Protein crystallography groups set up hundreds of tiny drops per plate by hand, and small volumes are where hands fail. They need a benchtop dispensing robot for sitting-drop crystallization plates. It draws reservoir solution and protein, sets both down as one drop beside each of 96 reservoirs, and rinses in between. The drops dry within minutes, so open wells must lose little water during a run. Users load plates, press on sealing tape and change wetted parts themselves. With the power off, they must be able to move plate and tip apart sideways by hand.

The maker is a small instrument workshop with two fitters. It can't pay for hard tooling, and nothing may need fitting by hand to its neighbour.

| Item | Target or limit |
|---|---|
| Volume | 30 a year |
| Cost of parts and labour | 7,000 dollars |
| Plate | ANSI/SLAS 1, 127.76 x 85.48, 14.4 high; two drop wells per reservoir |
| Also in reach | twelve 0.2 ml tubes at 9 mm pitch; four vials 20.5 x 33 mm |
| Payload | 0.5 kg |
| Liquids | four channels, three used at first |
| Each liquid in a drop | 0.1 to 8 µl, set in steps of 10 nl or finer |
| Repeatability at 0.1 µl | 10 % |
| Tip placing | within 0.5 mm |
| Level speed | 55 mm/s |
| Each free-standing unit, with all travel | 350 x 600 mm, 550 mm high |
| Total mass | 18 kg |
| Hand load | 100 N on the plate's middle or the middle of its long edge; 100 N on whatever reaches over it |
| Force on a finger | 140 N |
| Supply and data | two power-over-Ethernet ports, 48 V, 13 W each |
| Room | 4 to 25 °C, splashes of salt solution |

**Design reasoning**

## What a 0.1 µl drop asks for

A 100 µl gas-tight syringe has a 1.46 mm bore, so 1.67 mm² of area. A dose of 0.1 µl is then 0.06 mm of plunger travel. Play of 0.05 mm would cost 84 nl, nearly the whole dose, so the syringe drive needs a preloaded nut.

The hands set the structure: 100 N on the plate's edge or the arm is far more than the 0.5 kg payload.

## Who moves, and where the pumps stand

| Choice | Taken | Alternative, and why it loses |
|---|---|---|
| Level motion | the plate moves, the tip only rises and falls | a gantry would drag the tip and its water tubes 130 mm both ways |
| Pumps | a separate chassis | behind the loader on one base: 535 + 228 = 763 mm deep, against 600 |
| Side rods | slide with the table's frame through fixed posts | fixed rods would always stand about 126 mm further forward |
| X and Y drive | rack and pinion | a 2 mm screw needs 1,650 rpm for 55 mm/s, and a hand can hardly push it back |
| Plunger drive | preloaded ball screw, 1.27 mm lead | a plain 2 mm screw makes 8.4 nl half steps and has backlash |

Travel is 130 x 130 x 48 mm. That reaches 1.2 mm past the leftmost drop wells and 2.2 mm past the rearmost, and covers tubes, vials and a calibration pin.

## A table that a hand can lean on

Four 10 mm rods and four corner blocks make the frame. Three ball bushes in posts guide it: two in front, and one at the right rear. The fourth corner must stay free for cables and the Y motor, and the plate is on that side. A 625 bearing on the deck carries it. With the table at its left stop and 100 N on the middle of the plate's left edge, it takes up to 100 × (107 + 133) / (107 + 94.5) = 119 N.

The table rides on one long bush on the rear cross rod, and on a roller on the front one. The plate's left edge is 73 mm from the bush's middle, so a nylon-tipped skid screw stands 0.02 mm over the beam, 43 mm out. It takes 100 × 73 / 43 = 170 N, and its tip bears 640 N.

The arm is a 16 mm square bar reaching 210 mm. A hand 192 mm ahead of the lead screw loads each of four bushes, two to a rod and 45 mm apart, with 100 × 192 / (2 × 45) = 213 N of their 372 N. At the front rod's bore the arm sees 100 × 165 / 256 = 64 MPa, well within 6061-T6's yield of about 275 MPa.

## Motors sized for fingers and for Ethernet

| Axis | Needs | Has |
|---|---|---|
| X, Y | about 2 N to bring an estimated 3 kg to speed in 0.1 s, plus bush and chain drag | 0.53 A × 0.23 N m/A / 4.75 mm, so about 25 N |
| Z | the arm's weight, about 4 N | about 27 N at full speed, at 0.18 A |
| Syringe | 30 N × 1.27 / 2π = 6 mN m, plus about 12 of drag | 34 mN m in half steps |

A 19-tooth pinion of module 0.5 gives 29.8 mm a turn, or 0.075 mm a half step. A syringe half step is 3.175 µm, which is 5.3 nl. Sense resistors fix the current ceiling, so no program can raise it. It is 0.53 A for all motors but Z's. There even 0.4 A would give 0.4 × 0.23 N m/A × 2π / 2 mm = 289 N at low speed before friction, against 140 N on a finger. So Z's resistor holds it to 0.18 A, which gives 0.18 × 0.23 N m/A × 2π / 2 mm = 130 N, or 134 N with the arm's weight. At full speed 0.4 A would give 60 N, so about 60 × 0.18 / 0.4 = 27 N is left. The motor's own drag doesn't shrink with the current, so lifting the arm at that speed must be tested.

One driver board design serves both units, which saves a second layout. Only Z's resistor differs, as a syringe motor would stall at 0.18 A. A red label on the loader's board and another inside the loader's bottom plate show that they belong together, for a chassis board there would let Z push with 289 × 0.53 / 0.4 = 383 N. Each unit takes one Ethernet cable. The motors' 24 V runs through a stop socket, so a button cuts it without software.

## Keeping drops wet

A clear acrylic shield lies 1.5 mm over the plate, with a 12 mm slot under the tip. It travels with the table in x. In y it must stay with the tip, so it slides on a rail on the table's edge, and a roller in a fixed channel holds it still. Two knobs release it.

The tip floats in its collet. If it touches a well's floor it lifts, and small height errors do no harm.

## Gear meshes without hand fitting

Each rack sits on two dowels 140 mm apart. Two round holes would need a pitch match that this shop can't promise. One hole places the rack, and a slot in line with it only sets its direction. The slot leaves 0.5 mm either way. Steel on aluminium moves 140 × 12e-6 × 16 = 0.03 mm between 20 and 4 °C. The table and the Z box use the same pair.

## Thirty a year: mill, laser and catalogue

| Pieces | Material | Process | What it asks of the shape |
|---|---|---|---|
| Base, table, beam, posts, Z box, arm, syringe drive blocks | aluminium 6061-T6 | milled, anodised | related bores in one set-up; corner radii for the cutter |
| Chassis walls, floor, valve bar | aluminium 6061-T6, 6.35 mm | laser, then tapped in jigs | flat plates joined at their edges |
| Chain bracket, X flag, back plate | aluminium 5052-H32, 1.52 mm | laser; the first two bent once | 2 mm inside radius |
| Racks, pinions | C45, brass | milled; hobbed | a neck on the pinion for the hob to run out |
| Collet, knobs | stainless 303 | turned | |
| Rinse block, parking clip; nose cap | acetal | milled; turned | |
| Cover | ABS | vacuum formed | 3° draft, one pull |
| Shield | acrylic | laser | flat |

The cost aim decides the cover: a formed sheet needs one simple tool, and an injection mould would never pay back on 30 a year. It also keeps rods, bushes, ball screws, valves, syringes and motors to catalogue parts.

## Tubes and cables

Four short tubes join needles to hand valves. Three more run from the valves through a spring-wire loop on the arm into the three-bore tip. The fourth valve's tip port is plugged until a four-bore tip is fitted. Two snap-open chains carry the X and Y cables. Holes on the leads' way pass the plugs, so a motor changes without soldering.

## Assembly and service

1. Fit dowels, Y rack and switch to the base.
2. Build the stage on its own rods, with posts loose, and lower it on the dowels. Run it end to end, then tighten the posts, so they follow the rods.
3. Let the deck roller down on the deck and tighten it. Set the skid to a 0.02 mm feeler.
4. Add the Z box and arm, plug in the board with the red label and close the base.
5. Join the chassis walls, screw in four complete syringe drives, then valves and cover.

For service the cover comes off over the valves, once clip, fittings, glass syringes and their Luer adapters are off. For shipping the arm is run up out of its nut.

## Check against the brief

| Target | Verdict |
|---|---|
| 30 a year | no hard tooling; mesh tolerances and the fitters' hours must still be added up |
| 7,000 dollars | not costed, and must be before release; the formed cover, shared board and catalogue parts serve it |
| Plate, tubes, vials in reach | met: sideways 1.2 mm to spare at the tightest, the leftmost drop wells |
| Payload 0.5 kg | met: 5 N, against the 100 N hand load |
| Four channels, three used | three met; the fourth's four-bore tip is still to be designed |
| 0.1 to 8 µl, 10 nl steps | met: 5.3 nl; 120 µl a stroke |
| 10 % at 0.1 µl | to be tested; lost motion is estimated at 7 nl |
| Tip within 0.5 mm | to be tested; half step 0.075, mesh backlash about 0.1 |
| 55 mm/s | met by rating: 20 N at 111 rpm, for about 2 N and drag |
| Plate and tip apart by hand, power off | to be tested; the pinions can be pushed back against the motors' detent torque; a lowered tip must first be lifted out, and how a hand frees the nose cap from a vial must be worked out |
| Unit size | met: loader 305 x 535 with travel, chassis 270 x 228, or about 330 wide over its tubes; about 470 high with a full refill syringe |
| 18 kg | met: 14.5 kg |
| 100 N on plate and arm | bushes, arm and skid hold by calculation, though with the power off a hand can push the arm down to its stop; the beam's sag with the skid at mid-span and the 3.5 mm deck under the roller are to be tested; the shield's strength under such a hand isn't shown and needs a sum |
| 140 N on a finger | met by calculation for X and Y, 25 N, and Z, 134 N; Z is to be tested at low speed. Not shown for syringes: about 96 N, but 34 × 2π / 1.27 = 168 N without drag, so their current must be set by measured drag |
| Two 13 W ports | met: 48 V × 0.27 A = 12.96 W each, with one limit below |
| Low water loss | to be tested |
| Rinsing in between | not shown: carry-over, and water for 96 drops at 120 µl a stroke, are to be worked out |
| Users change wetted parts | met: tip and fittings come off by hand, a dosing syringe with four screws |
| 4 to 25 °C, splashes | rack fit met; the blackened C45 racks can rust, so they must become stainless; the guides have no bellows, so salt must be wiped off; a cloth can't reach inside the ball bushes and the rollers' bearings, so these are stainless, at some extra cost |

Trade-offs I accept, except the first and the last, which must go:
- A syringe motor can push 96 N, but a syringe with its way shut stands about 12 N (70 bar). So a wrongly set hand valve can break one. Flying glass can hurt a user, so each short tube from needle to valve needs a relief valve that opens well under 70 bar; whether its give spoils a 0.1 µl dose must be tested.
- All four syringes can dose together if measurement confirms the estimated 9.8 W, but at full speed only three run at a time, because each board's supply gives 10 W.
- No axis has an encoder. A lost step shows only at the next homing.
- At the front stop the plate's front edge is 58 mm ahead of the front bushes' middles. Pressing there tilts the left bush, so tape is pressed on with the table back.
- With the rear row under the tip, the front row's reservoirs stand about 2 mm out past the shield's front edge, which must reach further forward.

## Bursting syringes: not yet cured in the model

The model that follows still lacks the relief valves, so the need to keep the glass from bursting is missed. To be worked out are a valve that opens well under 70 bar with little give, its joint in each short tube, and a drain for what it lets out. This holds up the model's release.

design.py (build123d, millimetres) builds the pieces and their assembly, and ends with product, the parts list, where each made piece names the folder of its shop programs. Its other words: bodies: what moves as one, the first standing still; joins: how the copies of a body hold; joints: a tree, each at 0 in the pose drawn; stops: copies that meet at the end of a range; loops: pins that close a linkage; couples: gears, screws, belts and cables; springs: their two ends; cables: drawn only; order: each copy with the way it comes from, and how far; show: about six seconds of the product at work; along: threaded on before the wire is fixed; slings: cloth or cord fast to two bodies; yearly: how many are made in a year; spec: the ratings, loads, sizes and flows of such a product; drives: what moves each axis; tools: tool points with their payload; tolerances: datums, sizes and fits that matter, by piece. Part 1 of 4:

FILE: design.py
"""Protein crystallization robot: a plate loader (XY table, Z arm) and a pump chassis with four syringe drives."""

import functools
import math

from build123d import *


UP, DOWN, LEFT, RIGHT, FRONT, BACK = (0, 0, 1), (0, 0, -1), (-1, 0, 0), (1, 0, 0), (0, -1, 0), (0, 1, 0)
LOW = (Align.CENTER, Align.CENTER, Align.MIN)

# Stock and fasteners
THIN, SHEET, STRIP, PLATE = 1.52, 3.04, 4.76, 6.35
BEND_R = 2
LEAD_IN = 0.5
PITCH = {2.5: 0.45, 3: 0.5, 4: 0.7, 5: 0.8, 6: 1}
CLEAR = {2.5: 2.9, 3: 3.4, 4: 4.5, 5: 5.5}
COUNTERBORE = {2.5: 5, 3: 6, 4: 8}
X_RACK_SINK, X_CHAIN_SINK, CLAMP_SINK, ADAPTER_SINK, MOTOR_SCREW_SINK, VALVE_SINK = 3.2, 4, 3, 3.5, 17, 2.5  # counterbores
CAP_HEAD = {2.5: (4.5, 2), 3: (5.5, 2.5), 4: (7, 3), 5: (8.5, 4)}  # across, key
ARM_NUT, LOCK_NUT, LOCK_NUT_H = (4, 7, 3.2), (5, 8, 4.7), 6.2  # thread, across flats, hexagon
WASHER, INSERT = (4.3, 9, 0.8), (3, 4, 6)  # ISO 7089 M4 and a heat-set insert M3: inside, outside, length
SUNK_HEAD = 2.24  # ISO 10642, times the thread
PLAY = 0.02  # off each ground shaft, in its H7 bore
GRIP = 0.02  # off each reamed hole that a dowel is pressed into
RING_GRIP = 0.006  # on an m6 pin in a bearing's inner ring
PIN_D, PIN_L = 3, 8  # the dowels that fix both gear meshes; the Z box's are as thick, and longer
PIN_SLOT_L, PIN_SLOT_W, PIN_SLOT_BAND = PIN_D + 1, PIN_D + 0.03, 0.02  # the slot for the second of each pair, and the band on its width, either way
FOOT_D, FOOT_H, FOOT_SEAT = 15, 8, 2.2

# Bought units
ROD_D, BUSH_D, BUSH_L, LONG_BUSH_L = 10, 19, 29, 55  # LM10UU and LM10LUU
LIP_D, LIP_T = 16, 1  # the shoulder at the end of a bush's seat
MOTOR_W, MOTOR_L, MOTOR_CAPS, MOTOR_PILOT, MOTOR_SHAFT, MOTOR_SHAFT_L, MOTOR_FLAT = 42.3, 34, (8, 9), 22, 5, 24, 2  # NEMA 17
MOTOR_HOLES = [(x, y) for x in (-15.5, 15.5) for y in (-15.5, 15.5)]
MOTOR_CORNER, MOTOR_THREAD, MOTOR_LEADS = 4.5, (3, 4.5), -28.5  # the leads leave behind the flange
PUMP_MOTOR_W, PUMP_MOTOR_L, PUMP_MOTOR_CAPS, PUMP_MOTOR_SHAFT_L = 28, 32, (6, 8), 20  # NEMA 11, with the same pilot and shaft
PUMP_MOTOR_HOLES = [(x, y) for x in (-11.5, 11.5) for y in (-11.5, 11.5)]
PUMP_MOTOR_CORNER, PUMP_MOTOR_THREAD, PUMP_MOTOR_LEADS = 2.5, (2.5, 2.5), -27
PILOT_BORE = MOTOR_PILOT + 0.1
BEARINGS = {"623": (3, 10, 4, 5.2), "684": (4, 9, 4, 5.6), "685": (5, 11, 5, 6.9), "625": (5, 16, 5, 8.5)}  # bore, outside, width, inner ring
SWITCH_T, SWITCH_EAR, SWITCH_H, SWITCH_GAP, SWITCH_PITCH = 6.2, 3, 10, 5, 19  # slotted optical switch
SWITCH_HOLES = [(-SWITCH_PITCH / 2, 0), (SWITCH_PITCH / 2, 0)]
LEAD_HOLE = 9.5  # passes a switch's plug, which is 9 across its corners
WIDE_SWITCH_H, WIDE_SWITCH_GAP, WIDE_SWITCH_PITCH = 14, 13, 29  # the Z rod itself breaks this beam
WIDE_SWITCH_HOLES = (-WIDE_SWITCH_PITCH / 2, WIDE_SWITCH_PITCH / 2)
CHAIN_W, CHAIN_H, CHAIN_PITCH, CHAIN_END, CHAIN_FLOOR, CHAIN_HOLES = 15, 10, 11, 20, 2.5, (8, 16)
NUT_BAR = (15, 8)
NYLON_TIPPED = {3: (4, 1.5, 1.2), 6: (25, 3, 3.5)}  # set screws by their thread: length with the tip, key, depth of the socket
NYLON_TIPS = {3: (1.5, 0.75, 0.8), 6: (3, 1.6, 1.4)}  # across, out of the screw, in the screw

# Plate loader. x and y from the middle of the base's front edge, heights from its top, the deck.
BASE_W, BASE_D, BASE_H, DECK_T, BASE_EDGE = 250, 330, 22, 3.5, 0.6
DECK = FOOT_H + SHEET + BASE_H
BASE_POCKET = [(-80, 6), (90, 6), (90, 48), (120, 48), (120, 205), (90, 205), (90, 258), (120, 258), (120, 312), (108, 312), (108, 325), (46, 325), (46, 241),
               (31, 241), (31, 325), (-21, 325), (-21, 241), (-35, 241), (-35, 325), (-120, 325), (-120, 160), (-106, 160), (-106, 116), (-120, 116), (-120, 48), (-80, 48)]
BASE_POCKET_R = 5.2
BOARD_LUGS = [(-120, -107.5, 171, 182), (-48.5, -38, 171, 182), (-120, -107.5, 314, 325), (-48.5, -35, 314, 325)]
BOTTOM_SCREWS = [(-113, 41), (113, 41), (-113, 151), (113, 251), (-28, 303), (116, 319)]
CHAIN_SLOT, CHAIN_SLOT_SIZE = (-114, 97), (12, 26)  # cables from the chain into the base
LAMP_AT = (-BASE_W / 2, 200, -9)
LAMP_D = 3

MID_X, ROD_SPAN, Y_ROD_H, ROD_CROSS = 5, 204, 65, 11
LEFT_X, RIGHT_X, X_ROD_H = MID_X - ROD_SPAN / 2, MID_X + ROD_SPAN / 2, Y_ROD_H + ROD_CROSS
FRONT_ROD_Y, REAR_ROD_Y, LONG_ROD_L = -11, 198, 400
X_RANGE, Y_RANGE, Z_RANGE = [-7, 123], [-126, 4], [-40, 8]

POST_W, POST_D, POST_H, POST_EDGE = 22, BUSH_L + LIP_T, 79, 0.5
POSTS = [(LEFT_X, 18), (RIGHT_X, 18), (RIGHT_X, 229)]
POST_SCREWS, POST_DOWEL, DOWEL_L, UNDER_DECK = [(0, -8.5), (0, 8.5)], 4, 12, 7.5
BASE_FEET = [(x, y) for x in (LEFT_X, RIGHT_X) for y in (POSTS[0][1] + POST_SCREWS[1][1], 290)]  # the front pair stands under the posts
BLOCK_W, BLOCK_D, BLOCK_UNDER, BLOCK_OVER = 18, 20, 6.5, 18
FRAME_W, FRAME_UNDER = ROD_SPAN + BLOCK_W, Y_ROD_H - BLOCK_UNDER
ROD_START = FRONT_ROD_Y - BLOCK_D / 2
SHORT_ROD_L = REAR_ROD_Y - FRONT_ROD_Y + BLOCK_D
COLLAR_D, COLLAR_L = 22, 9
BEAM_Y, BEAM_D, BEAM_H = 160, 25, 14.5
BEAM_END_W, BEAM_END_D = BLOCK_W - 1, REAR_ROD_Y - BLOCK_D / 2 - BEAM_Y  # the ends butt on the rear blocks
BEAM_TOP = FRAME_UNDER + BEAM_H

MODULE, PINION_TEETH, BACKLASH = 0.5, 19, 0.05  # 29.8 mm a turn
PINION_R = MODULE * PINION_TEETH / 2
PINION_UP, HUB_D, HUB_L, NECK_D, NECK_L, TEETH_L = 8, 13, 6, 8, 6, 5
RACK_L, RACK_D, RACK_T, RACK_GAPS = 150, 12.7, 5, 95
RACK_HOLES, RACK_PINS = ([(x, -9) for x in along] for along in ((-60, 0, 60), (-70, 70)))
X_MOTOR, X_MOTOR_H = (-50, 151), 52
Y_MOTOR, Y_MOTOR_H = (-66, 218), 26.5
X_RACK = (X_MOTOR[0] + sum(X_RANGE) / 2, X_MOTOR[1] + PINION_R)
Y_RACK = (Y_MOTOR[0] - PINION_R, Y_MOTOR[1] + sum(Y_RANGE) / 2)
X_RACK_SCREWS, X_RACK_PINS = ([(X_RACK[0] + x, X_RACK[1] - y) for x, y in holes] for holes in (RACK_HOLES, RACK_PINS))
Y_RACK_SCREWS, Y_RACK_PINS = ([(Y_RACK[0] + y, Y_RACK[1] + x) for x, y in holes] for holes in (RACK_HOLES, RACK_PINS))

X_CHAIN_AT, X_CHAIN_LINKS = (42, 181), (7, 5, 2)  # middle of the loop; links in the lower run, the loop and the upper run
Y_CHAIN_AT, Y_CHAIN_LINKS = (-116, 272), (12, 8, 3)
X_CHAIN_R, Y_CHAIN_R = (CHAIN_PITCH / 2 / math.sin(math.pi / 2 / links[1]) for links in (X_CHAIN_LINKS, Y_CHAIN_LINKS))
X_CHAIN_UNDER = FRAME_UNDER - CHAIN_H - 2 * X_CHAIN_R
X_CHAIN_LOWER, X_CHAIN_UPPER = ([(X_CHAIN_AT[0] - n * CHAIN_PITCH - s, X_CHAIN_AT[1]) for s in CHAIN_HOLES] for n in X_CHAIN_LINKS[::2])
Y_CHAIN_LOWER, Y_CHAIN_UPPER = ([(Y_CHAIN_AT[0], Y_CHAIN_AT[1] - n * CHAIN_PITCH - s) for s in CHAIN_HOLES] for n in Y_CHAIN_LINKS[::2])

Y_MOUNT_T = 4
Y_MOUNT_FOOT = [(-98, 160), (-84, 160), (-84, 196), (-44, 196), (-44, 240), (-123.5, 240), (-123.5, 217), (-98, 217)]
Y_MOUNT_LEG, Y_MOUNT_LEDGE = (-98, -84, 160, 180), (-123.5, -108.5, 217, 240)
Y_MOUNT_SCREWS = [(-88, 164), (-88, 176)]
TONGUE_X, TONGUE_H = (-92, Y_MOUNT_LEG[1]), 1.5  # the mount's leg in its groove in the beam
SHOULDER_GAP = 0.3  # beside the tongue the leg stands clear of the beam, so that only the tongue seats
DECK_ROLLER = (Y_MOUNT_LEG[0], sum(Y_MOUNT_LEG[2:]) / 2)  # its bracket lies on the leg's left face
DECK_ROLLER_W, DECK_ROLLER_T, DECK_ROLLER_Z, DECK_ROLLER_BOSS = 20, 8, (2.5, 56), (8, 1)
DECK_ROLLER_SCREWS, DECK_ROLLER_LIFT = (32, 48), 1.5  # their heights, and how far the slots let the bracket go either way
X_MOUNT_W, X_MOUNT_T, X_MOUNT_LEG = 42, 3, (-34, -22)
X_MOUNT_SCREWS, X_MOUNT_PINS = ([(-x, -28), (x, -28)] for x in (13, 5))
BRACKET_X, BRACKET_W, BRACKET_TOP, BRACKET_SCREW_H = -47, 24, 68, 62
BRACKET_Y = X_MOTOR[1] + X_MOUNT_LEG[0]
BRACKET_SCREWS = [(BRACKET_X + x, BRACKET_Y, BRACKET_SCREW_H) for x in (-6, 6)]
X_SWITCH, Y_SWITCH = (-77.5, 154), (102, 174)  # their beams are broken 5 before the left stop and 2 before the rear one
SWITCH_LUG_W, SWITCH_LUG_D, SWITCH_LUG_T, SWITCH_LUG_R = 14, 19, 7, 3.5  # holds the X switch in front of the skid's track
FLAG_POST_W, FLAG_POST_D, FLAG_POST_UNDER, VANE_T, VANE_UNDER = 14, 12, 22, 2.5, 5
FLAG_POST_SCREWS = [(98.5, 163), (98.5, 169)]
X_FLAG_X, X_FLAG_W, X_FLAG_TAB, X_FLAG_UNDER = -66.5, 18, 16, 6
X_FLAG_SCREWS = [(X_FLAG_X + x, X_SWITCH[1] - 11.5) for x in (-4.5, 4.5)]

TABLE_X, TABLE_Y, TABLE_UNDER, TABLE_T, FENCE_H = (-130, 18), (-26, 224), 92.5, 6, 6
TABLE_TOP = TABLE_UNDER + TABLE_T
CARRIAGE_X, CARRIAGE_L, CARRIAGE_W, CARRIAGE_UNDER = -53, LONG_BUSH_L + LIP_T, 23, 13
CARRIAGE_SCREWS, CARRIAGE_PINS = [(x, y) for x in (-22, 22) for y in (-8.5, 8.5)], [(-15, -8.5), (15, 8.5)]
TABLE_PINS = [[(x0 + x, y0 + y) for x, y in pins] for pins, (x0, y0) in ((CARRIAGE_PINS, (CARRIAGE_X, REAR_ROD_Y)), (X_MOUNT_PINS, X_MOTOR))]
FORK_X, FORK_W, FORK_DEPTH, FORK_JAW, FORK_GAP, FORK_PIN_L = sum(TABLE_X) / 2, 32, (-11, 29), 7, 0.3, 20
FORK_SCREWS = [(-12, 7), (12, 23)]
FORK_AXLE = ROD_D / 2 + BEARINGS["685"][1] / 2
FORK_SHIM, FORK_END_PLAY = (5, 7, 0.5), 0.1  # a ring on each side of the roller, which touches only its inner ring
# The skid runs just clear of the beam, 43 left of the long bush's middle. Under 100 N on the plate's left edge it takes 170 N, and the bush isn't tilted.
SKID_AT, SKID_D, SKID_GAP, SKID_NUT = (-96, BEAM_Y + BEAM_D / 2), 6, 0.02, (6, 10, 3)
SPARE_HOLES = [(-81, 22), (-36, 22), (-48, -6)]
DATUM_AT, DATUM_D, DATUM_L = (-66, 80), 3, 10  # the calibration needle is centred on this pin

MICROPLATE = (85.48, 127.76, 14.4)  # ANSI/SLAS 1
WELL_PITCH, WELLS = 9, (8, 12)
RESERVOIR_AT, RESERVOIR_DEPTH, DROPS_AT, DROP_DEPTH = (0, -2), 12, [(-2, 2.2), (2, 2.2)], 2.5
NEST = (-126, 213)  # the corner of the two fences; the tip reaches 1.2 past the leftmost drop wells and 2.2 past the rearmost
NEST_FRONT = NEST[1] - MICROPLATE[1]
RINSE_X, RINSE_W, RINSE_H, RINSE_LIP = NEST[0] + MICROPLATE[0], 45, 12, (4, 5)
VIAL_D, VIAL_H, VIAL_FLOOR = 20.5, 33, 1.5
VIAL_POCKETS = [(29, -14 - 25 * k) for k in range(5)]
SAMPLE_CONE, SAMPLE_R, SAMPLE_DEPTH = 17, 1.6, 9.5  # the cone and round bottom of 0.2 ml PCR tubes and 8-well strips
SAMPLE_POCKETS = [(8, -14.38 - WELL_PITCH * k) for k in range(WELLS[1])]
CLAMP_W, CLAMP_L, CLAMP_T, CLAMP_NOSE, CLAMP_NOSE_H, CLAMP_SLOT, CLAMP_RECESS = 25, 94, 4.5, 9, 8, (26, 82), (9, 1.5)
CLAMPS, KNOB_Y = [(-100, NEST_FRONT), (-15, NEST_FRONT - RINSE_LIP[0])], 12
KNOB_D, KNOB_T, KNOB_HUB, KNOB_STUD = 32, 3.5, (14, 1.5), (5, 10)

RAIL_W, RAIL_H, RAIL_BACK, RAIL_L, RAIL_Z = 17, 5.5, 2, 246, TABLE_UNDER + TABLE_T / 2
RAIL_SCREWS = (29, 114, 199)
GLIDERS, GLIDER_L, GLIDER_H, GLIDER_SCREWS = (2, 74), 40, 6, (-13, 13)
SLIDER_X, SLIDER_Y, SLIDER_Z = TABLE_X[0] - GLIDER_H, (GLIDERS[0] - GLIDER_L / 2, 245), (90, 104)
THUMB_Y, THUMB_H = (5, 95), 99
THUMB_D, THUMB_T, THUMB_HUB, THUMB_STUD = 14, 5, (9, 3), (4, 12)
ROLLER_AT, ROLLER_ARM_W, ROLLER_ARM_T, ROLLER_ARM_UNDER, ROLLER_SPACER = (-92, 238), 14, 8, 91, 4
ROLLER_ARM_SCREWS = (-3.7, 3.7)
CHANNEL_X, CHANNEL_Z, GROOVE_W, GROOVE_DEPTH, CHANNEL_BACK = (-104, 45), (69, 89), 10.2, 10, 8
CHANNEL_SCREWS = [(MID_X + x, 73.5) for x in (-25, 25)]
STRIP_SCREW = (-96, CHANNEL_SCREWS[0][1])
SHIELD_GAP = 1.5  # the gliders' play lets the far corner down 0.8, and a plate may stand 0.25 higher
SHIELD_UNDER, SHIELD_T, SHIELD_RIGHT, SHIELD_SLOT = TABLE_TOP + MICROPLATE[2] + SHIELD_GAP, 3, -43, (-121, -47, 12)
SHIELD_BAR_T, SHIELD_BAR_UNDER, SHIELD_SCREWS = 8, 93, (-6, 99, 204)
SHIELD_LEFT = SLIDER_X - STRIP - SHIELD_BAR_T

Z_AT, Z_BOX, Z_ROD_SPAN = (MID_X, 287), (76, 82, 119), 54
Z_CEILING, Z_ROOM, Z_ROOM_R, Z_OPENING = 45, (64, 74), 10, (48, 70)
Z_PLATE, Z_PLATE_T, Z_PLATE_SPIGOT, Z_PLATE_SCREWS = (62, 43), 6, (28, 2), [(-26.5, 0), (26.5, 0)]
Z_BUSHES = (Z_CEILING, Z_BOX[2] - BUSH_L)  # two to a rod, 45 apart: 100 N on the arm's nose gives each 213 N of its 372
Z_SPACER_D, Z_SPACER_L = BUSH_D - 0.2, Z_BUSHES[1] - Z_BUSHES[0] - BUSH_L
Z_BOX_SCREWS, Z_BOX_DOWELS = [(x, y) for x in (-33.5, 33.5) for y in (-36.5, 36.5)], [(-35, 0), (35, 0)]
Z_DOWEL_SEAT = DOWEL_L / 2 + 1  # depth of the box's dowel hole and slot
Z_RODS, Z_ROD_L, Z_SET_SCREW_H, Z_SWITCH_H = [(0, -Z_ROD_SPAN / 2), (0, Z_ROD_SPAN / 2)], 160, 106, 35
Z_SCREW_D, Z_LEAD, Z_SCREW_L, Z_SPIGOT, Z_THREAD = 6.35, 2, 139, ARM_NUT[0], (-3, 4.5)  # the thread's ends from the arm's top
ARM_W, ARM_UNDER, ARM_TAIL, REACH, NOSE_H, NOSE_STEP = 16, 174, 37, 210, 12, 9
Z_COLLAR_D, Z_COLLAR_L = 12, ARM_UNDER + Z_RANGE[0] - Z_BOX[2]
COLLET_D, COLLET_T, COLLET_SHANK, COLLET_CONE, COLLET_SPIGOT, COLLET_BORE = 15.5, 5.5, 8, (6.5, 5.5), (5, 3), 3.2
COLLET_SEAM = 0.2  # the shank's end lies this much under the flange's face
CAP_D, CAP_L, CAP_R = 7.5, 6, 2
TIP_D, TIP_END, TIP_BELOW, TIP_ABOVE = 3, 0.9, 33, 42  # from the arm's underside
O_RING_BORE, O_RING = 2.5, 2  # stretched over the tip, three rings set its height; they seal nothing
WIRE_D, WIRE_Y, WIRE_SEAT, WIRE_PATH, WIRE_TURN = 2, 11, 12, (122, 5, 32, 3, 24), -40  # straight, radius, straight, radius, straight

BOARD, BOARD_T, BOARD_R, BOARD_SPACER = (78, 152), 1.6, 3, 3
BOARD_HOLES = [(x, y) for x in (-34.5, 34.5) for y in (-71.5, 71.5)]
JACK, JACK_PROUD, JACK_PEGS = (16.4, 21.7, 13.5), 3, [(11.43, 10.95, 3.25), (15.5, 14, 1.6)]  # RJ45; its pegs and shield legs: apart, behind the mouth, across
MOTOR_PLUG, SWITCH_PLUG, LAMP_PLUG = (12.4, 13, 6), (8, 9, 4.8), (6, 9, 4.8)  # JST XH 4-way, PH 3-way and PH 2-way, mated
STOP_SOCKET, STOP_PORT = (9, 9.2, 7.25), 17  # 2-way header of 3.81 pitch, beside the jack
MOTOR_PORTS, SWITCH_PORTS, LAMP_PORT = [-22.5 + 15 * k for k in range(4)], [-56 + 11 * k for k in range(4)], -12
LOADER_BOARD = (-78, 248)

# Pump chassis. x and y from the middle of the cover's front, heights from the bench.
CHASSIS_AT = (-23, 478, 0)
COVER_W, COVER_Z, COVER_D, COVER_T, COVER_R, COVER_EDGE, COVER_DRAFT = 270, (2, 322), 45, 2.5, 14, 6, 3
BAND_Y, BAND_Z, BAND_R = 12, (233, 243), (9, 5)  # the upper band, set back
FLOOR_W, FLOOR_Y = 240, (8, 196.5)
FLOOR_TOP, WALL_TOP = FOOT_H + PLATE, 311
CHASSIS_FEET = [(x, y) for x in (-105, 105) for y in (58, 182)]
WALL_X, WALL_FRONT = 34, BAND_Y + COVER_T + PLATE  # outer faces
WALL_MID = WALL_X - PLATE / 2
FLOOR_SCREWS, TOP_SCREWS, BACK_SCREWS, BAR_SCREWS = (35, 108, 182), (55, 175), (60, 270), (257, 281)
TOP_W, TOP_FRONT, TOP_NOTCH, TOP_NOTCH_X, TOP_EDGE = 184, 30, 30, 64, 3
BAR_W, BAR_Z, BAR_EAR = 244, (250, 298), 20
COVER_BLOCK_W, COVER_BLOCK_T = 2 * BAND_Y, BAND_Y
COVER_BLOCK_X, COVER_BLOCK_Y, COVER_BLOCK_Z, COVER_ACCESS = (-105, 105), COVER_T + BAND_Y, 214, 8  # two stand on the floor, and two lie on the bar's ears
VENT, VENT_Z = (36, 4), [130 + 10 * k for k in range(8)]
CHASSIS_BOARD = (FLOOR_Y[1] - BOARD[1] / 2, 58)

VALVE_X, VALVE_Z = [-105 + 60 * k for k in range(4)], 281
VALVE_D, VALVE_FLAT, VALVE_L, VALVE_PORT, VALVE_PLUG, VALVE_KNOB, VALVE_BORE = 33, 15.5, 26.5, 16.5, 8, (21.5, 16), 1.5
VALVE_SCREWS = [(-9.4, 9.4), (9.4, -9.4)]
VALVE_HOLE, VALVE_FOOT = VALVE_D + 1, 3  # a valve's round foot passes through the cover and seats on the bar
VALVE_SLEEVE = (2.6, 3.5, VALVE_L - VALVE_SINK)  # brass from each screw's head down to the bar, so that no plastic bears its preload
PORT_D, PORT_PITCH, PORT_DEPTH, TUBE_D = 6.35, 0.907, 8, 1.6  # 1/4-28 UNF flat bottom
FITTING_L, FITTING_HEAD = 11, (9.5, 10)
LUER_H, LUER_D, LUER_DEPTH = 16, 4.1, 8  # 6% Luer taper
GLASS_D, GLASS_BORE, GLASS_L, GLASS_NECK, GLASS_FLANGE, PISTON_L = 15.5, 12.2, 80, 5, 23, 100
GLASS_FILL, GLASS_SCALE, BARREL_SCALE = (10, 0, 23, 28), (42.8, 25), (60, 20)  # a scale's length and its divisions
CLIP_X, CLIP_H, CLIP_T, CLIP_BOSS, CLIP_MOUTH, CLIP_SCREWS, CHASSIS_LAMP_X = (92, 124), 18, 9, 17, (8, 2), (98, 112), 105
CLIP_HOLE = 4  # passes the tip, and its rings rest on the step

# Syringe drive: from the motor's flange on the screw's axis, x outward.
DRIVE_X, DRIVE_Y, DRIVE_Z, SYRINGE_X = 66, (75, 140), 143, 24
DRIVE_W, SPINE_FACE, SPINE_STEP = 58, -24, 1
SPINE_BACK, SEAT_X, DRIVE_H = WALL_X - DRIVE_X, SPINE_FACE - SPINE_STEP, WALL_TOP - DRIVE_Z - 1  # a drive slides out under the top plate
HOUSING_FRONT, HOUSING_H, COUPLING_ROOM, HEAD_H = 22, 45, 36, 14
HEAD_Z = DRIVE_H - HEAD_H
SPINE_SCREWS = [(y, z) for z in (HOUSING_H / 2, HEAD_Z + HEAD_H / 2) for y in (-24, 24)]
WALL_SCREWS, WALL_SCREW_SINK, DRIVE_SWITCH = [(-10, 80), (-10, 138)], 4, (-16.5, 57)  # a key passes beside the ball screw
WALL_WINDOWS = [(104, 138, 44), (191, 209, 48), (232, 272, 44)]  # bottom, top, width
BALL_SCREW_D, BALL_LEAD, NUT_D, NUT_L, NUT_FLANGE, NUT_SCREWS, NUT_SCREW_SINK = 6.35, 1.27, 12, 18, (24, 15, 3.5), [(-9, 0), (9, 0)], 4.7
COUPLING_D, COUPLING_L, COUPLING_Z, SCREW_END, SCREW_THREAD_L = 16, 20, 13, (4, 25), 6.8
SCREW_JOURNAL_L, SCREW_TIP_L, SCREW_TIP_NUT = 3, 5, (3, 5.5, 2.4)  # the floating bearing's seat, the thread over it, and its nut
WAVE_SPRING, WAVE_ROOM, WAVE_BITE = (8.8, 7.2, 0.2), 1, 0.2  # outside, inside, thick; 1.5 high when free
COUPLING_GRIPS = [(3.5, MOTOR_FLAT), (16.5, 1.5)]  # each set screw's height, and the flat that it bears on
RETAINER, RETAINER_HOLE, RETAINER_SCREWS = (39, 18), 12, [(-14.5, 0), (14.5, 0)]
GUIDE_D, GUIDE_L, GUIDE_Y, GUIDE_SEAT, GUIDE_BUSH_D, GUIDE_BUSH_L, GUIDE_LIP_D, SLIDE_H, STOP_L = 8, 130, 19, 10, 15, 24, 12, 26, 10  # LM8UU-AJ
SLIT, CLAMP_SCREW_X, GUIDE_PLAY = 1, 11.5, 0.002  # the slit bush is drawn shut on its shaft: the carriage rocks by 7 nl at the plunger
SLIDE_X, SLIDE_Y, FIN_X, FIN_T = (-13, 15.5), (-17.5, 29), -19, 2
STROKE, DRAWN_AT = HEAD_Z - HOUSING_H - STOP_L - SLIDE_H, 40
SLIDE_Z = HOUSING_H + STOP_L + DRAWN_AT
BUTTON_CLAMP, BUTTON_CLAMP_H, BUTTON_D, BUTTON_T, BUTTON_SEAT, BUTTON_SCREWS = 16, 9.5, 8, 3, 4, [(5.3, -5.3), (5.3, 5.3)]
BARREL_D, BARREL_BORE, BARREL_L, BARREL_FLANGE, NEEDLE_D, NEEDLE_L, PLUNGER_L = 7.75, 1.46, 98, (15, 3), 0.72, 21, 97  # 100 microlitre gas-tight syringe
NEEDLE_HUB, NEEDLE_SKIRT, NEEDLE_SLOT = (9, 6), (10.5, 6), 5  # across and high; the scale's zero shows through the skirt's two slots
BORE_END = BARREL_L - NEEDLE_HUB[1]
SCALE_ZERO = BORE_END - 0.3  # the plunger stands here when its carriage meets the head, so a full stroke empties the barrel
LEDGE_H = SCALE_ZERO - PLUNGER_L - BUTTON_T + BUTTON_SEAT - BUTTON_CLAMP_H + SLIDE_H
BARREL_GAP, BARREL_PLAY = 0.5, 0.15  # from the glass to the head, and across the adapter's seat
HEAD_FRONT = SYRINGE_X - BARREL_D / 2 - BARREL_GAP
PAD_D, PAD_TOP, PAD_T, PAD_SEAT = 8, 6.7, 2.2, 1.3  # the glass squeezes the pad by 0.4, with about 20 N
ADAPTER_W, ADAPTER_T, ADAPTER_SCREWS = 25, 12.5, (-7.5, 7.5)
UNION_D, UNION_L, UNION_GRIP = 10, 22, 8
UNION_Z = HEAD_Z + BARREL_L + NEEDLE_L - UNION_GRIP


# ---------------------------------------------------------------- features

def at(point, way=UP):
    """A place whose z axis points along way."""
    return Location(Plane(origin=point, z_dir=way))


def level(points, z, offset=(0, 0)):
    """A hole pattern, shifted and set at a height."""
    return [(x + offset[0], y + offset[1], z) for x, y in points]


def minus(point):
    return tuple(-v for v in point)


def block(x0, x1, y0, y1, z0, z1, mode=Mode.ADD):
    with Locations(((x0 + x1) / 2, (y0 + y1) / 2, (z0 + z1) / 2)):
        Box(abs(x1 - x0), abs(y1 - y0), abs(z1 - z0), mode=mode)


def disc(d, z0, z1, mode=Mode.ADD):
    with Locations((0, 0, (z0 + z1) / 2)):
        Cylinder(d / 2, abs(z1 - z0), mode=mode)


def turned(profile):
    """Revolves (radius, z) points about z."""
    with BuildSketch(Plane.XZ) as section:
        Polygon(*profile, align=None)
    revolve(section.sketch, Axis.Z)


def note(part, points, way, **sizes):
    """Keeps the piece's hole table, and its shape before the first hole, for the machine programs."""
    if not hasattr(part, "holes"):
        part.blank, part.holes = part.part, []
    part.holes += [dict(at=tuple(point), way=way, **sizes) for point in points]
    return Locations(*[at(point, way) for point in points])


def drill(part, points, way, d, depth, through=True, counterbore=None, countersink=None):
    """Plain holes into the face that looks along way. counterbore: (across, deep)."""
    with note(part, points, way, kind="drill", d=d, depth=depth, through=through, counterbore=counterbore, countersink=countersink):
        disc(d, -depth, 0, Mode.SUBTRACT)
        if counterbore:
            disc(counterbore[0], -counterbore[1], 0, Mode.SUBTRACT)
        if countersink:
            Cone(0, countersink / 2, countersink / 2, align=(Align.CENTER, Align.CENTER, Align.MAX), mode=Mode.SUBTRACT)


def clear(part, points, way, size, depth, sunk=False, head=0):
    """Clearance holes for a screw size, countersunk or with a counterbore of depth head."""
    drill(part, points, way, CLEAR[size], depth, counterbore=(COUNTERBORE[size], head) if head else None, countersink=SUNK_HEAD * size if sunk else None)


def pilot(d, depth):
    """A drilled hole with its 118 degree point."""
    disc(d, -depth, 0, Mode.SUBTRACT)
    with Locations((0, 0, -depth)):
        Cone(0, d / 2, 0.3 * d, align=(Align.CENTER, Align.CENTER, Align.MAX), mode=Mode.SUBTRACT)


def tap(part, points, way, size, depth, through=False):
    """Metric coarse threads; a blind one is drilled two pitches deeper."""
    with note(part, points, way, kind="tap", d=size, depth=depth, through=through):
        disc(size, -depth, 0, Mode.SUBTRACT)
        if not through:
            pilot(size - PITCH[size], depth + 2 * PITCH[size])


def ream(part, points, way, d, depth, through=True):
    """H7 holes with a lead-in; a blind one is drilled 1 deeper."""
    with note(part, points, way, kind="ream", d=d, depth=depth, through=through):
        disc(d, -depth, 0, Mode.SUBTRACT)
        lead_in(d)
        if not through:
            pilot(d - 0.2, depth + 1)


def lead_in(d):
    Cone(d / 2 - LEAD_IN, d / 2 + LEAD_IN, 2 * LEAD_IN, align=(Align.CENTER, Align.CENTER, Align.MAX), mode=Mode.SUBTRACT)


def slot_place(pins):
    """At the second dowel of a pair, with x pointing away from the first."""
    return Location(Plane(origin=pins[1], x_dir=Vector(pins[1]) - Vector(pins[0]), z_dir=UP))


def dowel_seats(part, pins, depth, through=True):
    """In the underside, for a pair of dowels: a reamed hole places the piece, and a slot in line with it only sets its direction. Both have a lead-in."""
    ream(part, level(pins[:1], 0), DOWN, PIN_D, depth, through)
    with BuildSketch() as slot:
        with Locations(slot_place(pins)):
            SlotOverall(PIN_SLOT_L, PIN_SLOT_W)
    extrude(slot.sketch, depth, mode=Mode.SUBTRACT)
    chamfer(part.edges(Select.LAST).group_by(Axis.Z)[0], LEAD_IN)


def bore(part, points, way, d, depth, through=False):
    """Bored seats with a flat floor and a lead-in."""
    with note(part, points, way, kind="bore", d=d, depth=depth, through=through):
        disc(d, -depth, 0, Mode.SUBTRACT)
        lead_in(d)


def bush_seat(part, point, way, d, depth, lip, through):
    """A ball bush's seat, which ends on a shoulder."""
    drill(part, [point], way, lip, through)
    bore(part, [point], way, d, depth)


def tube_bottom(r):
    """A PCR tube's cone with a round bottom of radius r. Its mouth lies on z = 0, and the bottom's centre stays where the pockets have it."""
    slope, centre = SAMPLE_CONE / 2, SAMPLE_R - SAMPLE_DEPTH
    mouth = r / math.cos(math.radians(slope)) - centre * math.tan(math.radians(slope))
    with BuildPart() as cone:
        with BuildSketch(Plane.XZ):
            with BuildLine():
                bottom = CenterArc((0, centre), r, -90, 90 - slope)
                Polyline(bottom @ 1, (mouth, 0), (0, 0), bottom @ 0)
            make_face()
        revolve(axis=Axis.Z)
    return cone.part


def ticks(r, start, scale, toward):
    """A scale up the side of a barrel that looks along the angle toward; every fifth tick is longer."""
    length, divisions = scale
    for every, arc in ((1, 40), (5, 80)):
        with BuildSketch(Plane.XZ.rotated((0, 0, toward - arc / 2))) as section:
            with Locations(*[(r, start + length * k / divisions) for k in range(0, divisions + 1, every)]):
                Rectangle(0.3, 0.3)
        revolve(section.sketch, Axis.Z, arc, mode=Mode.SUBTRACT)


def done(part):
    """The finished solid, with its hole table."""
    solid = part.part
    solid.blank, solid.holes = getattr(part, "blank", solid), getattr(part, "holes", [])
    return solid


def angle_section(leg, foot):
    """Sheet bent once: the outer corner at the origin, the foot along x and the leg along y."""
    with BuildSketch() as section:
        Polygon((0, 0), (foot, 0), (foot, THIN), (THIN, THIN), (THIN, leg), (0, leg), align=None)
        fillet(section.vertices().sort_by_distance((THIN, THIN, 0))[0], BEND_R)
        fillet(section.vertices().sort_by_distance((0, 0, 0))[0], BEND_R + THIN)
    return section.sketch


# ---------------------------------------------------------------- plate loader: base and guides

def make_base():
    """Origin in the middle of the deck's front edge. The hollow underneath holds the cables, and the board on four lugs."""
    board_top = BOARD_SPACER + BOARD_T - BASE_H
    with BuildPart() as part:
        with BuildSketch():
            with Locations((0, BASE_D / 2)):
                RectangleRounded(BASE_W, BASE_D, 2 * BASE_EDGE)
            with Locations(CHAIN_SLOT):
                RectangleRounded(*CHAIN_SLOT_SIZE, BASE_POCKET_R, mode=Mode.SUBTRACT)
            with Locations(Z_AT):
                RectangleRounded(*Z_OPENING, Z_ROOM_R, mode=Mode.SUBTRACT)
        extrude(amount=-BASE_H)
        chamfer(part.edges().group_by(Axis.Z)[-1] + part.faces().sort_by(Axis.Z)[0].outer_wire().edges(), BASE_EDGE)  # also where the cables come up
        for top, lugs in ((board_top, []), (-DECK_T, BOARD_LUGS)):
            with BuildSketch(Plane.XY.offset(-BASE_H)) as pocket:
                Polygon(*BASE_POCKET, align=None)
                for x0, x1, y0, y1 in lugs:
                    Polygon((x0, y0), (x1, y0), (x1, y1), (x0, y1), align=None, mode=Mode.SUBTRACT)
                fillet(pocket.vertices(), BASE_POCKET_R)
            extrude(amount=BASE_H + top, mode=Mode.SUBTRACT)
        for x, width in ((LOADER_BOARD[0], JACK[0] + 2), (LOADER_BOARD[0] + STOP_PORT, STOP_SOCKET[0] + 2)):  # Ethernet jack and stop socket
            block(x - width / 2, x + width / 2, BASE_D - 10, BASE_D, -BASE_H, -DECK_T, Mode.SUBTRACT)
        for post in POSTS:
            clear(part, level(POST_SCREWS, -BASE_H, post), DOWN, 4, BASE_H, head=BASE_H - UNDER_DECK)
        clear(part, level(Z_BOX_SCREWS, -BASE_H, Z_AT), DOWN, 4, BASE_H, head=BASE_H - UNDER_DECK)
        clear(part, level(Y_CHAIN_LOWER, -BASE_H), DOWN, 3, BASE_H, head=BASE_H - UNDER_DECK)
        tap(part, level(BOTTOM_SCREWS, -BASE_H), DOWN, 3, 7)
        tap(part, level(BOARD_HOLES, board_top, LOADER_BOARD), DOWN, 3, 7.5)
        clear(part, level(Y_RACK_SCREWS, 0), UP, 3, DECK_T)
        tap(part, level(SWITCH_HOLES, 0, Y_SWITCH), UP, 3, DECK_T, through=True)
        drill(part, level([Y_SWITCH], 0), UP, LEAD_HOLE, DECK_T)
        ream(part, level(Y_RACK_PINS, 0), UP, PIN_D - GRIP, DECK_T)
        ream(part, level(POSTS, 0), UP, POST_DOWEL - GRIP, DOWEL_L / 2, through=False)
        ream(part, level(Z_BOX_DOWELS, 0, Z_AT), UP, PIN_D - GRIP, DOWEL_L / 2, through=False)
        drill(part, [LAMP_AT], LEFT, LAMP_D + 0.1, BASE_W / 2 + min(x for x, y in BASE_POCKET))
    return done(part)


def make_bottom_plate():
    with BuildPart() as part:
        with BuildSketch():
            with Locations((0, BASE_D / 2)):
                RectangleRounded(BASE_W - 1, BASE_D - 1, 2)
            with Locations(*BOTTOM_SCREWS):
                Circle(CLEAR[3] / 2, mode=Mode.SUBTRACT)
        extrude(amount=SHEET)
        tap(part, level(BASE_FEET, SHEET), UP, 3, SHEET, through=True)
    return done(part)


def make_post():
    with BuildPart() as part:
        Box(POST_W, POST_D, POST_H, align=LOW)
        chamfer(part.edges().filter_by(Axis.X, reverse=True), POST_EDGE)
        tap(part, [(0, 0, POST_H)], UP, 3, POST_H - Y_ROD_H - BUSH_D / 2 + 1, through=True)
        tap(part, level(POST_SCREWS, 0), DOWN, 4, 10)
        ream(part, [(0, 0, 0)], DOWN, POST_DOWEL, DOWEL_L / 2 + 1, through=False)
        bush_seat(part, (0, -POST_D / 2, Y_ROD_H), FRONT, BUSH_D, BUSH_L, LIP_D, POST_D)
    return done(part)


def corner_block(side):
    """Joins a side rod, on which the origin lies, to a cross rod. side: -1 left, 1 right."""
    outward = (side, 0, 0)
    with BuildPart() as part:
        block(-BLOCK_W / 2, BLOCK_W / 2, -BLOCK_D / 2, BLOCK_D / 2, -BLOCK_UNDER, BLOCK_OVER)
        tap(part, [(0, -BLOCK_D / 2, ROD_CROSS)], FRONT, 3, (BLOCK_D - ROD_D) / 2 + 1, through=True)
        tap(part, [(side * BLOCK_W / 2, 0, 0)], outward, 3, (BLOCK_W - ROD_D) / 2 + 1, through=True)
        ream(part, [(0, BLOCK_D / 2, 0)], BACK, ROD_D, BLOCK_D)
        ream(part, [(-side * BLOCK_W / 2, 0, ROD_CROSS)], minus(outward), ROD_D, BLOCK_W)
    return done(part)


def make_left_block():
    return corner_block(-1)


def make_right_block():
    return corner_block(1)


def make_stop_collar():
    with BuildPart() as part:
        disc(COLLAR_D, 0, COLLAR_L)
        disc(ROD_D, 0, COLLAR_L, Mode.SUBTRACT)
        chamfer(part.edges().filter_by(GeomType.CIRCLE), LEAD_IN)
        tap(part, [(COLLAR_D / 2, 0, COLLAR_L / 2)], RIGHT, 3, (COLLAR_D - ROD_D) / 2 + 1, through=True)
    return done(part)


def make_beam():
    """Its two bores set the side rods' span, and its ends the rear cross rod and so the X mesh; its top is the skid's track. Origin in the middle of its lower front edge."""
    here, ends, lug = (-MID_X, -BEAM_Y), FRAME_W / 2, [X_SWITCH[0] - MID_X + side * SWITCH_LUG_W / 2 for side in (-1, 1)]
    ears = level([(X_SWITCH[0], X_SWITCH[1] + y) for y, _ in SWITCH_HOLES], BEAM_H, here)
    with BuildPart() as part:
        with BuildSketch() as outline:
            Polygon((-ends, 0), (lug[0], 0), (lug[0], -SWITCH_LUG_D), (lug[1], -SWITCH_LUG_D), (lug[1], 0), (ends, 0), (ends, BEAM_END_D), (-ends, BEAM_END_D), align=None)
            fillet([outline.vertices().sort_by_distance((x, 0, 0))[0] for x in lug], SWITCH_LUG_R)
        extrude(amount=BEAM_H)
        block(-ends, ends, -SWITCH_LUG_D, 0, 0, BEAM_H - SWITCH_LUG_T, Mode.SUBTRACT)  # room for the switch's lead
        block(BEAM_END_W - ends, ends - BEAM_END_W, BEAM_D, BEAM_END_D, 0, BEAM_H, Mode.SUBTRACT)  # room for the carriage
        block(TONGUE_X[0] - MID_X, TONGUE_X[1] - MID_X, 0, BEAM_END_D, 0, TONGUE_H, Mode.SUBTRACT)
        tap(part, level(Y_MOUNT_SCREWS, TONGUE_H, here), DOWN, 4, 9)
        clear(part, level(FLAG_POST_SCREWS, BEAM_H, here), UP, 3, BEAM_H)
        clear(part, level(X_CHAIN_UPPER, BEAM_H, here), UP, 3, BEAM_H, head=X_CHAIN_SINK)
        tap(part, ears[:1], UP, 3, SWITCH_LUG_T, through=True)
        tap(part, ears[1:], UP, 3, 6)
        drill(part, level([X_SWITCH], BEAM_H, here), UP, LEAD_HOLE, SWITCH_LUG_T)
        ream(part, level(X_RACK_PINS, BEAM_H, here), UP, PIN_D - GRIP, PIN_L / 2, through=False)
        clear(part, level(X_RACK_SCREWS, 0, here), DOWN, 3, BEAM_H, head=X_RACK_SINK)
        for side in (-1, 1):
            tap(part, [(side * ends, BEAM_D / 2, BLOCK_UNDER)], (side, 0, 0), 3, (BLOCK_W - ROD_D) / 2 + 1, through=True)
        ream(part, [(x, BEAM_END_D, BLOCK_UNDER) for x in (-ROD_SPAN / 2, ROD_SPAN / 2)], BACK, ROD_D, BEAM_END_D)
    return done(part)


def make_flag_post():
    """Hangs under the beam; its vane breaks the Y switch's beam. Origin on the deck under the vane's front edge."""
    with BuildPart() as part:
        block(-FLAG_POST_W / 2, FLAG_POST_W / 2, 0, FLAG_POST_D, FLAG_POST_UNDER, FRAME_UNDER)
        block(-VANE_T / 2, VANE_T / 2, 0, FLAG_POST_D, VANE_UNDER, FLAG_POST_UNDER)
        tap(part, level(FLAG_POST_SCREWS, FRAME_UNDER, (-Y_SWITCH[0], -BEAM_Y)), UP, 3, 7)
    return done(part)


# ---------------------------------------------------------------- plate loader: X and Y drives

def make_rack():
    """The pitch line is the x axis, and the teeth point along y."""
    pitch, slope = math.pi * MODULE, math.tan(math.radians(20))
    half = pitch / 4 + BACKLASH / 2
    with BuildPart() as part:
        block(-RACK_L / 2, RACK_L / 2, MODULE - RACK_D, MODULE, 0, RACK_T)
        with BuildSketch():
            with GridLocations(pitch, 1, RACK_GAPS, 1):
                Polygon((-half + 1.25 * MODULE * slope, -1.25 * MODULE), (half - 1.25 * MODULE * slope, -1.25 * MODULE), (half + MODULE * slope, MODULE), (-half - MODULE * slope, MODULE), align=None)
        extrude(amount=RACK_T, mode=Mode.SUBTRACT)
        tap(part, level(RACK_HOLES, 0), DOWN, 3, RACK_T, through=True)
        dowel_seats(part, RACK_PINS, RACK_T)
    return done(part)


def make_pinion():
    base, tip, root = PINION_R * math.cos(math.radians(20)), PINION_R + MODULE, PINION_R - 1.25 * MODULE
    involute = lambda r: math.tan(a := math.acos(base / r)) - a
    half = lambda r: (math.pi * MODULE - 2 * BACKLASH) / (4 * PINION_R) + involute(PINION_R) - involute(max(r, base))
    flank = lambda r, side: (r * math.cos(half(r)), side * r * math.sin(half(r)))
    with BuildSketch() as tooth:
        with BuildLine():
            for side in (-1, 1):
                Polyline((0, 0), flank(base, side))
                ThreePointArc(*[flank(r, side) for r in (base, (base + tip) / 2, tip)])
            ThreePointArc(flank(tip, -1), (tip, 0), flank(tip, 1))
        make_face()
    with BuildPart() as part:
        disc(HUB_D, 0, HUB_L)
        disc(NECK_D, HUB_L, HUB_L + NECK_L)  # room for the hob to run out
        with BuildSketch(Plane.XY.offset(HUB_L + NECK_L)):
            Circle(root)
            with PolarLocations(0, PINION_TEETH):
                add(tooth.sketch)
        extrude(amount=TEETH_L)
        disc(MOTOR_SHAFT, 0, HUB_L + NECK_L + TEETH_L, Mode.SUBTRACT)
        with Locations(at((0, 0, 0), DOWN)):
            lead_in(MOTOR_SHAFT)
        tap(part, [(0, HUB_D / 2, HUB_L / 2)], BACK, 3, (HUB_D - MOTOR_SHAFT) / 2 + 1, through=True)
    return done(part)


def make_y_motor_mount():
    """Hangs from the beam and carries the Y motor, the deck roller and the chain's moving end. Origin on the motor's flange."""
    here, tongue = minus(Y_MOTOR), FRAME_UNDER + TONGUE_H - Y_MOTOR_H
    with BuildPart() as part:
        with Locations((*here, 0)):
            with BuildSketch() as foot:
                Polygon(*[(x + here[0], y + here[1]) for x, y in Y_MOUNT_FOOT], align=None)
                inner = [Vector(*Y_MOUNT_FOOT[k]) + Vector(*here) for k in (2, 7)]
                fillet([foot.vertices().sort_by_distance(corner)[0] for corner in inner], 5.2)
            extrude(amount=-Y_MOUNT_T)
            block(*Y_MOUNT_LEG, 0, FRAME_UNDER - SHOULDER_GAP - Y_MOTOR_H)
            block(TONGUE_X[0] + PLAY, TONGUE_X[1], *Y_MOUNT_LEG[2:], 0, tongue)
            block(*Y_MOUNT_LEDGE, 0, 2 * Y_CHAIN_R - Y_MOTOR_H)
        bore(part, [(0, 0, 0)], UP, PILOT_BORE, Y_MOUNT_T, through=True)
        clear(part, level(MOTOR_HOLES, 0), UP, 3, Y_MOUNT_T)
        clear(part, level(Y_MOUNT_SCREWS, tongue, here), UP, 4, tongue + Y_MOUNT_T)
        tap(part, [(DECK_ROLLER[0] + here[0], DECK_ROLLER[1] + here[1], z - Y_MOTOR_H) for z in DECK_ROLLER_SCREWS], LEFT, 4, 9)
        tap(part, level(Y_CHAIN_UPPER, 2 * Y_CHAIN_R - Y_MOTOR_H, here), UP, 3, 7)
    return done(part)

def make_deck_roller_bracket():
    """Its bearing runs on the deck and takes a hand's load on the plate, so that no short bush is tilted; the boss touches only the inner ring.
    It slides down on its two slots until the bearing stands on the deck. It lies flat, its inner face at z = 0: y is the height over the deck."""
    (inside, outside, width, ring), (across, high) = BEARINGS["625"], DECK_ROLLER_BOSS
    with BuildPart() as part:
        with BuildSketch():
            with Locations((0, sum(DECK_ROLLER_Z) / 2)):
                RectangleRounded(DECK_ROLLER_W, DECK_ROLLER_Z[1] - DECK_ROLLER_Z[0], 3)
            with Locations(*[(0, z) for z in DECK_ROLLER_SCREWS]):
                SlotCenterToCenter(2 * DECK_ROLLER_LIFT, CLEAR[4], rotation=90, mode=Mode.SUBTRACT)
        extrude(amount=-DECK_ROLLER_T)
        with Locations((0, outside / 2)):
            disc(across, 0, high)
        tap(part, [(0, outside / 2, high)], UP, inside, high + DECK_ROLLER_T, through=True)
    return done(part)


def make_x_motor_mount():
    """Hangs from the table. Origin on the motor's flange."""
    top = TABLE_UNDER - X_MOTOR_H
    with BuildPart() as part:
        block(-X_MOUNT_W / 2, X_MOUNT_W / 2, X_MOUNT_LEG[1], X_MOUNT_W / 2, 0, X_MOUNT_T)
        block(-X_MOUNT_W / 2, X_MOUNT_W / 2, *X_MOUNT_LEG, 0, top)
        bore(part, [(0, 0, 0)], DOWN, PILOT_BORE, X_MOUNT_T, through=True)
        clear(part, level(MOTOR_HOLES, 0), DOWN, 3, X_MOUNT_T)
        tap(part, level(X_MOUNT_SCREWS, top), UP, 4, 10)
        ream(part, level(X_MOUNT_PINS, top), UP, PIN_D - GRIP, PIN_L / 2, through=False)
        tap(part, [(x - X_MOTOR[0], X_MOUNT_LEG[0], z - X_MOTOR_H) for x, y, z in BRACKET_SCREWS], FRONT, 3, 7.5)
    return done(part)


def make_chain_bracket():
    """Origin in the middle of the outer corner; the foot points along y."""
    under, front = X_CHAIN_UNDER - THIN, BRACKET_Y - THIN
    with BuildPart() as part:
        extrude(Plane.YZ * angle_section(BRACKET_TOP - under, X_CHAIN_AT[1] + CHAIN_W / 2 - front), BRACKET_W / 2, both=True)
        clear(part, level(X_CHAIN_LOWER, 0, (-BRACKET_X, -front)), DOWN, 3, THIN)
        clear(part, [(x - BRACKET_X, 0, z - under) for x, y, z in BRACKET_SCREWS], FRONT, 3, THIN)
    return done(part)


def make_nut_bar():
    """Lies in a chain's end bracket and takes both its screws. Origin under the hole nearer the links."""
    pitch = CHAIN_HOLES[1] - CHAIN_HOLES[0]
    with BuildPart() as part:
        with BuildSketch():
            with Locations((-pitch / 2, 0)):
                RectangleRounded(*NUT_BAR, 2)
        extrude(amount=SHEET)
        tap(part, [(x, 0, SHEET) for x in (-pitch, 0)], UP, 3, SHEET, through=True)
    return done(part)


def make_x_flag():
    """Origin in the middle of the outer corner; the tab points along y, the vane along z."""
    with BuildPart() as part:
        extrude(Plane.YZ * angle_section(TABLE_UNDER - BEAM_TOP - X_FLAG_UNDER, X_FLAG_TAB), X_FLAG_W / 2, both=True)
        clear(part, [(x - X_FLAG_X, X_SWITCH[1] + THIN / 2 - y, 0) for x, y in X_FLAG_SCREWS], DOWN, 3, THIN)
    return done(part)


# ---------------------------------------------------------------- plate loader: table

def make_carriage():
    """Origin on the rear cross rod."""
    top = TABLE_UNDER - X_ROD_H
    with BuildPart() as part:
        block(-CARRIAGE_L / 2, CARRIAGE_L / 2, -CARRIAGE_W / 2, CARRIAGE_W / 2, -CARRIAGE_UNDER, top)
        tap(part, level(CARRIAGE_SCREWS, top), UP, 3, 7)
        tap(part, [(0, 0, top)], UP, 3, top - BUSH_D / 2 + 1, through=True)
        ream(part, level(CARRIAGE_PINS, top), UP, PIN_D - GRIP, PIN_L / 2, through=False)
        bush_seat(part, (-CARRIAGE_L / 2, 0, 0), LEFT, BUSH_D, LONG_BUSH_L, LIP_D, CARRIAGE_L)
    return done(part)


def make_fork():
    """Straddles the front cross rod, on which the origin lies; its bearing rolls on top of the rod. The pin can be driven out from behind."""
    top, slot, (front, back) = TABLE_UNDER - X_ROD_H, ROD_D / 2 + FORK_GAP, FORK_DEPTH
    outside, width = BEARINGS["685"][1:3]
    with BuildPart() as part:
        with BuildSketch(Plane.YZ) as side:
            Polygon((front, -slot - FORK_JAW), (-front, -slot - FORK_JAW), (-front, slot), (back, slot), (back, top), (front, top), align=None)
            fillet(side.vertices().sort_by_distance((-front, slot, 0))[0], 5.2)
            with Locations((front, 0)):
                SlotCenterToCenter(-2 * front, 2 * slot, mode=Mode.SUBTRACT)
        extrude(amount=FORK_W / 2, both=True)
        with BuildSketch(Plane.XY.offset(top)):
            SlotCenterToCenter(outside, width + 2 * FORK_SHIM[2] + FORK_END_PLAY)
        extrude(amount=-top, mode=Mode.SUBTRACT)
        tap(part, level(FORK_SCREWS, top), UP, 3, 7)
        ream(part, [(0, front, FORK_AXLE)], FRONT, BEARINGS["685"][0] - GRIP, back - front)
    return done(part)


def make_table():
    """Origin on the underside, at x = y = 0 of the loader. Fences on the left and at the rear locate the plate."""
    with BuildPart() as part:
        block(*TABLE_X, *TABLE_Y, 0, TABLE_T + FENCE_H)
        block(NEST[0], TABLE_X[1], TABLE_Y[0], NEST[1], TABLE_T, TABLE_T + FENCE_H, Mode.SUBTRACT)
        with BuildSketch(Plane.XY.offset(TABLE_T)):
            with Locations((NEST[0] + 1.5, NEST[1] - 1.5)):
                Circle(3.5)  # relief for the plate's corner
        extrude(amount=FENCE_H, mode=Mode.SUBTRACT)
        clear(part, level(CARRIAGE_SCREWS, TABLE_T, (CARRIAGE_X, REAR_ROD_Y)), UP, 3, TABLE_T, sunk=True)
        clear(part, level(X_MOUNT_SCREWS, TABLE_T, X_MOTOR), UP, 4, TABLE_T, sunk=True)
        clear(part, level(FORK_SCREWS, TABLE_T, (FORK_X, FRONT_ROD_Y)), UP, 3, TABLE_T, sunk=True)
        tap(part, level(X_FLAG_SCREWS, TABLE_T), UP, 3, TABLE_T, through=True)
        tap(part, level([(x, KNOB_Y) for x, y in CLAMPS] + SPARE_HOLES, TABLE_T), UP, KNOB_STUD[0], TABLE_T, through=True)
        tap(part, level([SKID_AT], TABLE_T), UP, SKID_D, TABLE_T, through=True)
        ream(part, level([DATUM_AT], TABLE_T), UP, DATUM_D - GRIP, TABLE_T)
        for pins in TABLE_PINS:
            dowel_seats(part, pins, TABLE_T)
        tap(part, [(TABLE_X[0], y, TABLE_T / 2) for y in RAIL_SCREWS], LEFT, 3, 7)
    return done(part)


def make_plate_clamp():
    """Origin under the middle of the nose that pushes the plate."""
    with BuildPart() as part:
        block(-CLAMP_W / 2, CLAMP_W / 2, -CLAMP_L, 0, 0, CLAMP_NOSE_H)
        with BuildSketch(Plane.XY.offset(CLAMP_T)):
            with Locations((0, -CLAMP_NOSE - CLAMP_L)):
                SlotOverall(2 * CLAMP_L, KNOB_D + 2, rotation=90)
        extrude(amount=CLAMP_NOSE_H, mode=Mode.SUBTRACT)
        for width, depth in (CLAMP_RECESS, (CLEAR[5], CLAMP_T)):
            with BuildSketch(Plane.XY.offset(CLAMP_T)):
                with Locations((0, -sum(CLAMP_SLOT) / 2)):
                    SlotCenterToCenter(CLAMP_SLOT[1] - CLAMP_SLOT[0], width, rotation=90)
            extrude(amount=-depth, mode=Mode.SUBTRACT)
    return done(part)


def knob_profile(d, t, hub, stud):
    """A knurled head on a shoulder, which bears at z = 0, with a threaded stud."""
    top = hub[1] + t
    return [(0, -stud[1]), (stud[0] / 2 - LEAD_IN, -stud[1]), (stud[0] / 2, LEAD_IN - stud[1]), (stud[0] / 2, -2.5), (stud[0] / 2 - LEAD_IN, -2), (stud[0] / 2 - LEAD_IN, 0), (hub[0] / 2, 0), (hub[0] / 2, hub[1]),
            (d / 2 - LEAD_IN, hub[1]), (d / 2, hub[1] + LEAD_IN), (d / 2, top - LEAD_IN), (d / 2 - LEAD_IN, top), (0, top)]


def make_clamp_knob():
    with BuildPart() as part:
        turned(knob_profile(KNOB_D, KNOB_T, KNOB_HUB, KNOB_STUD))
    return done(part)


def make_shield_knob():
    with BuildPart() as part:
        turned(knob_profile(THUMB_D, THUMB_T, THUMB_HUB, THUMB_STUD))
    return done(part)


def make_rinse_block():
    """Origin at the lower rear left corner."""
    length, pocket = MICROPLATE[1], tube_bottom(SAMPLE_R)
    with BuildPart() as part:
        block(0, RINSE_W, -length, 0, 0, RINSE_H)
        block(0, RINSE_W, -length - RINSE_LIP[0], -length, 0, RINSE_LIP[1])
        with BuildSketch(Plane.XY.offset(RINSE_H)):
            with Locations(*VIAL_POCKETS):
                Circle(VIAL_D / 2 + 0.25)
        extrude(amount=VIAL_FLOOR - RINSE_H, mode=Mode.SUBTRACT)
        with note(part, level(SAMPLE_POCKETS, RINSE_H), UP, kind="cone", r=SAMPLE_R, angle=SAMPLE_CONE, depth=SAMPLE_DEPTH):
            add(pocket, mode=Mode.SUBTRACT)
    return done(part)
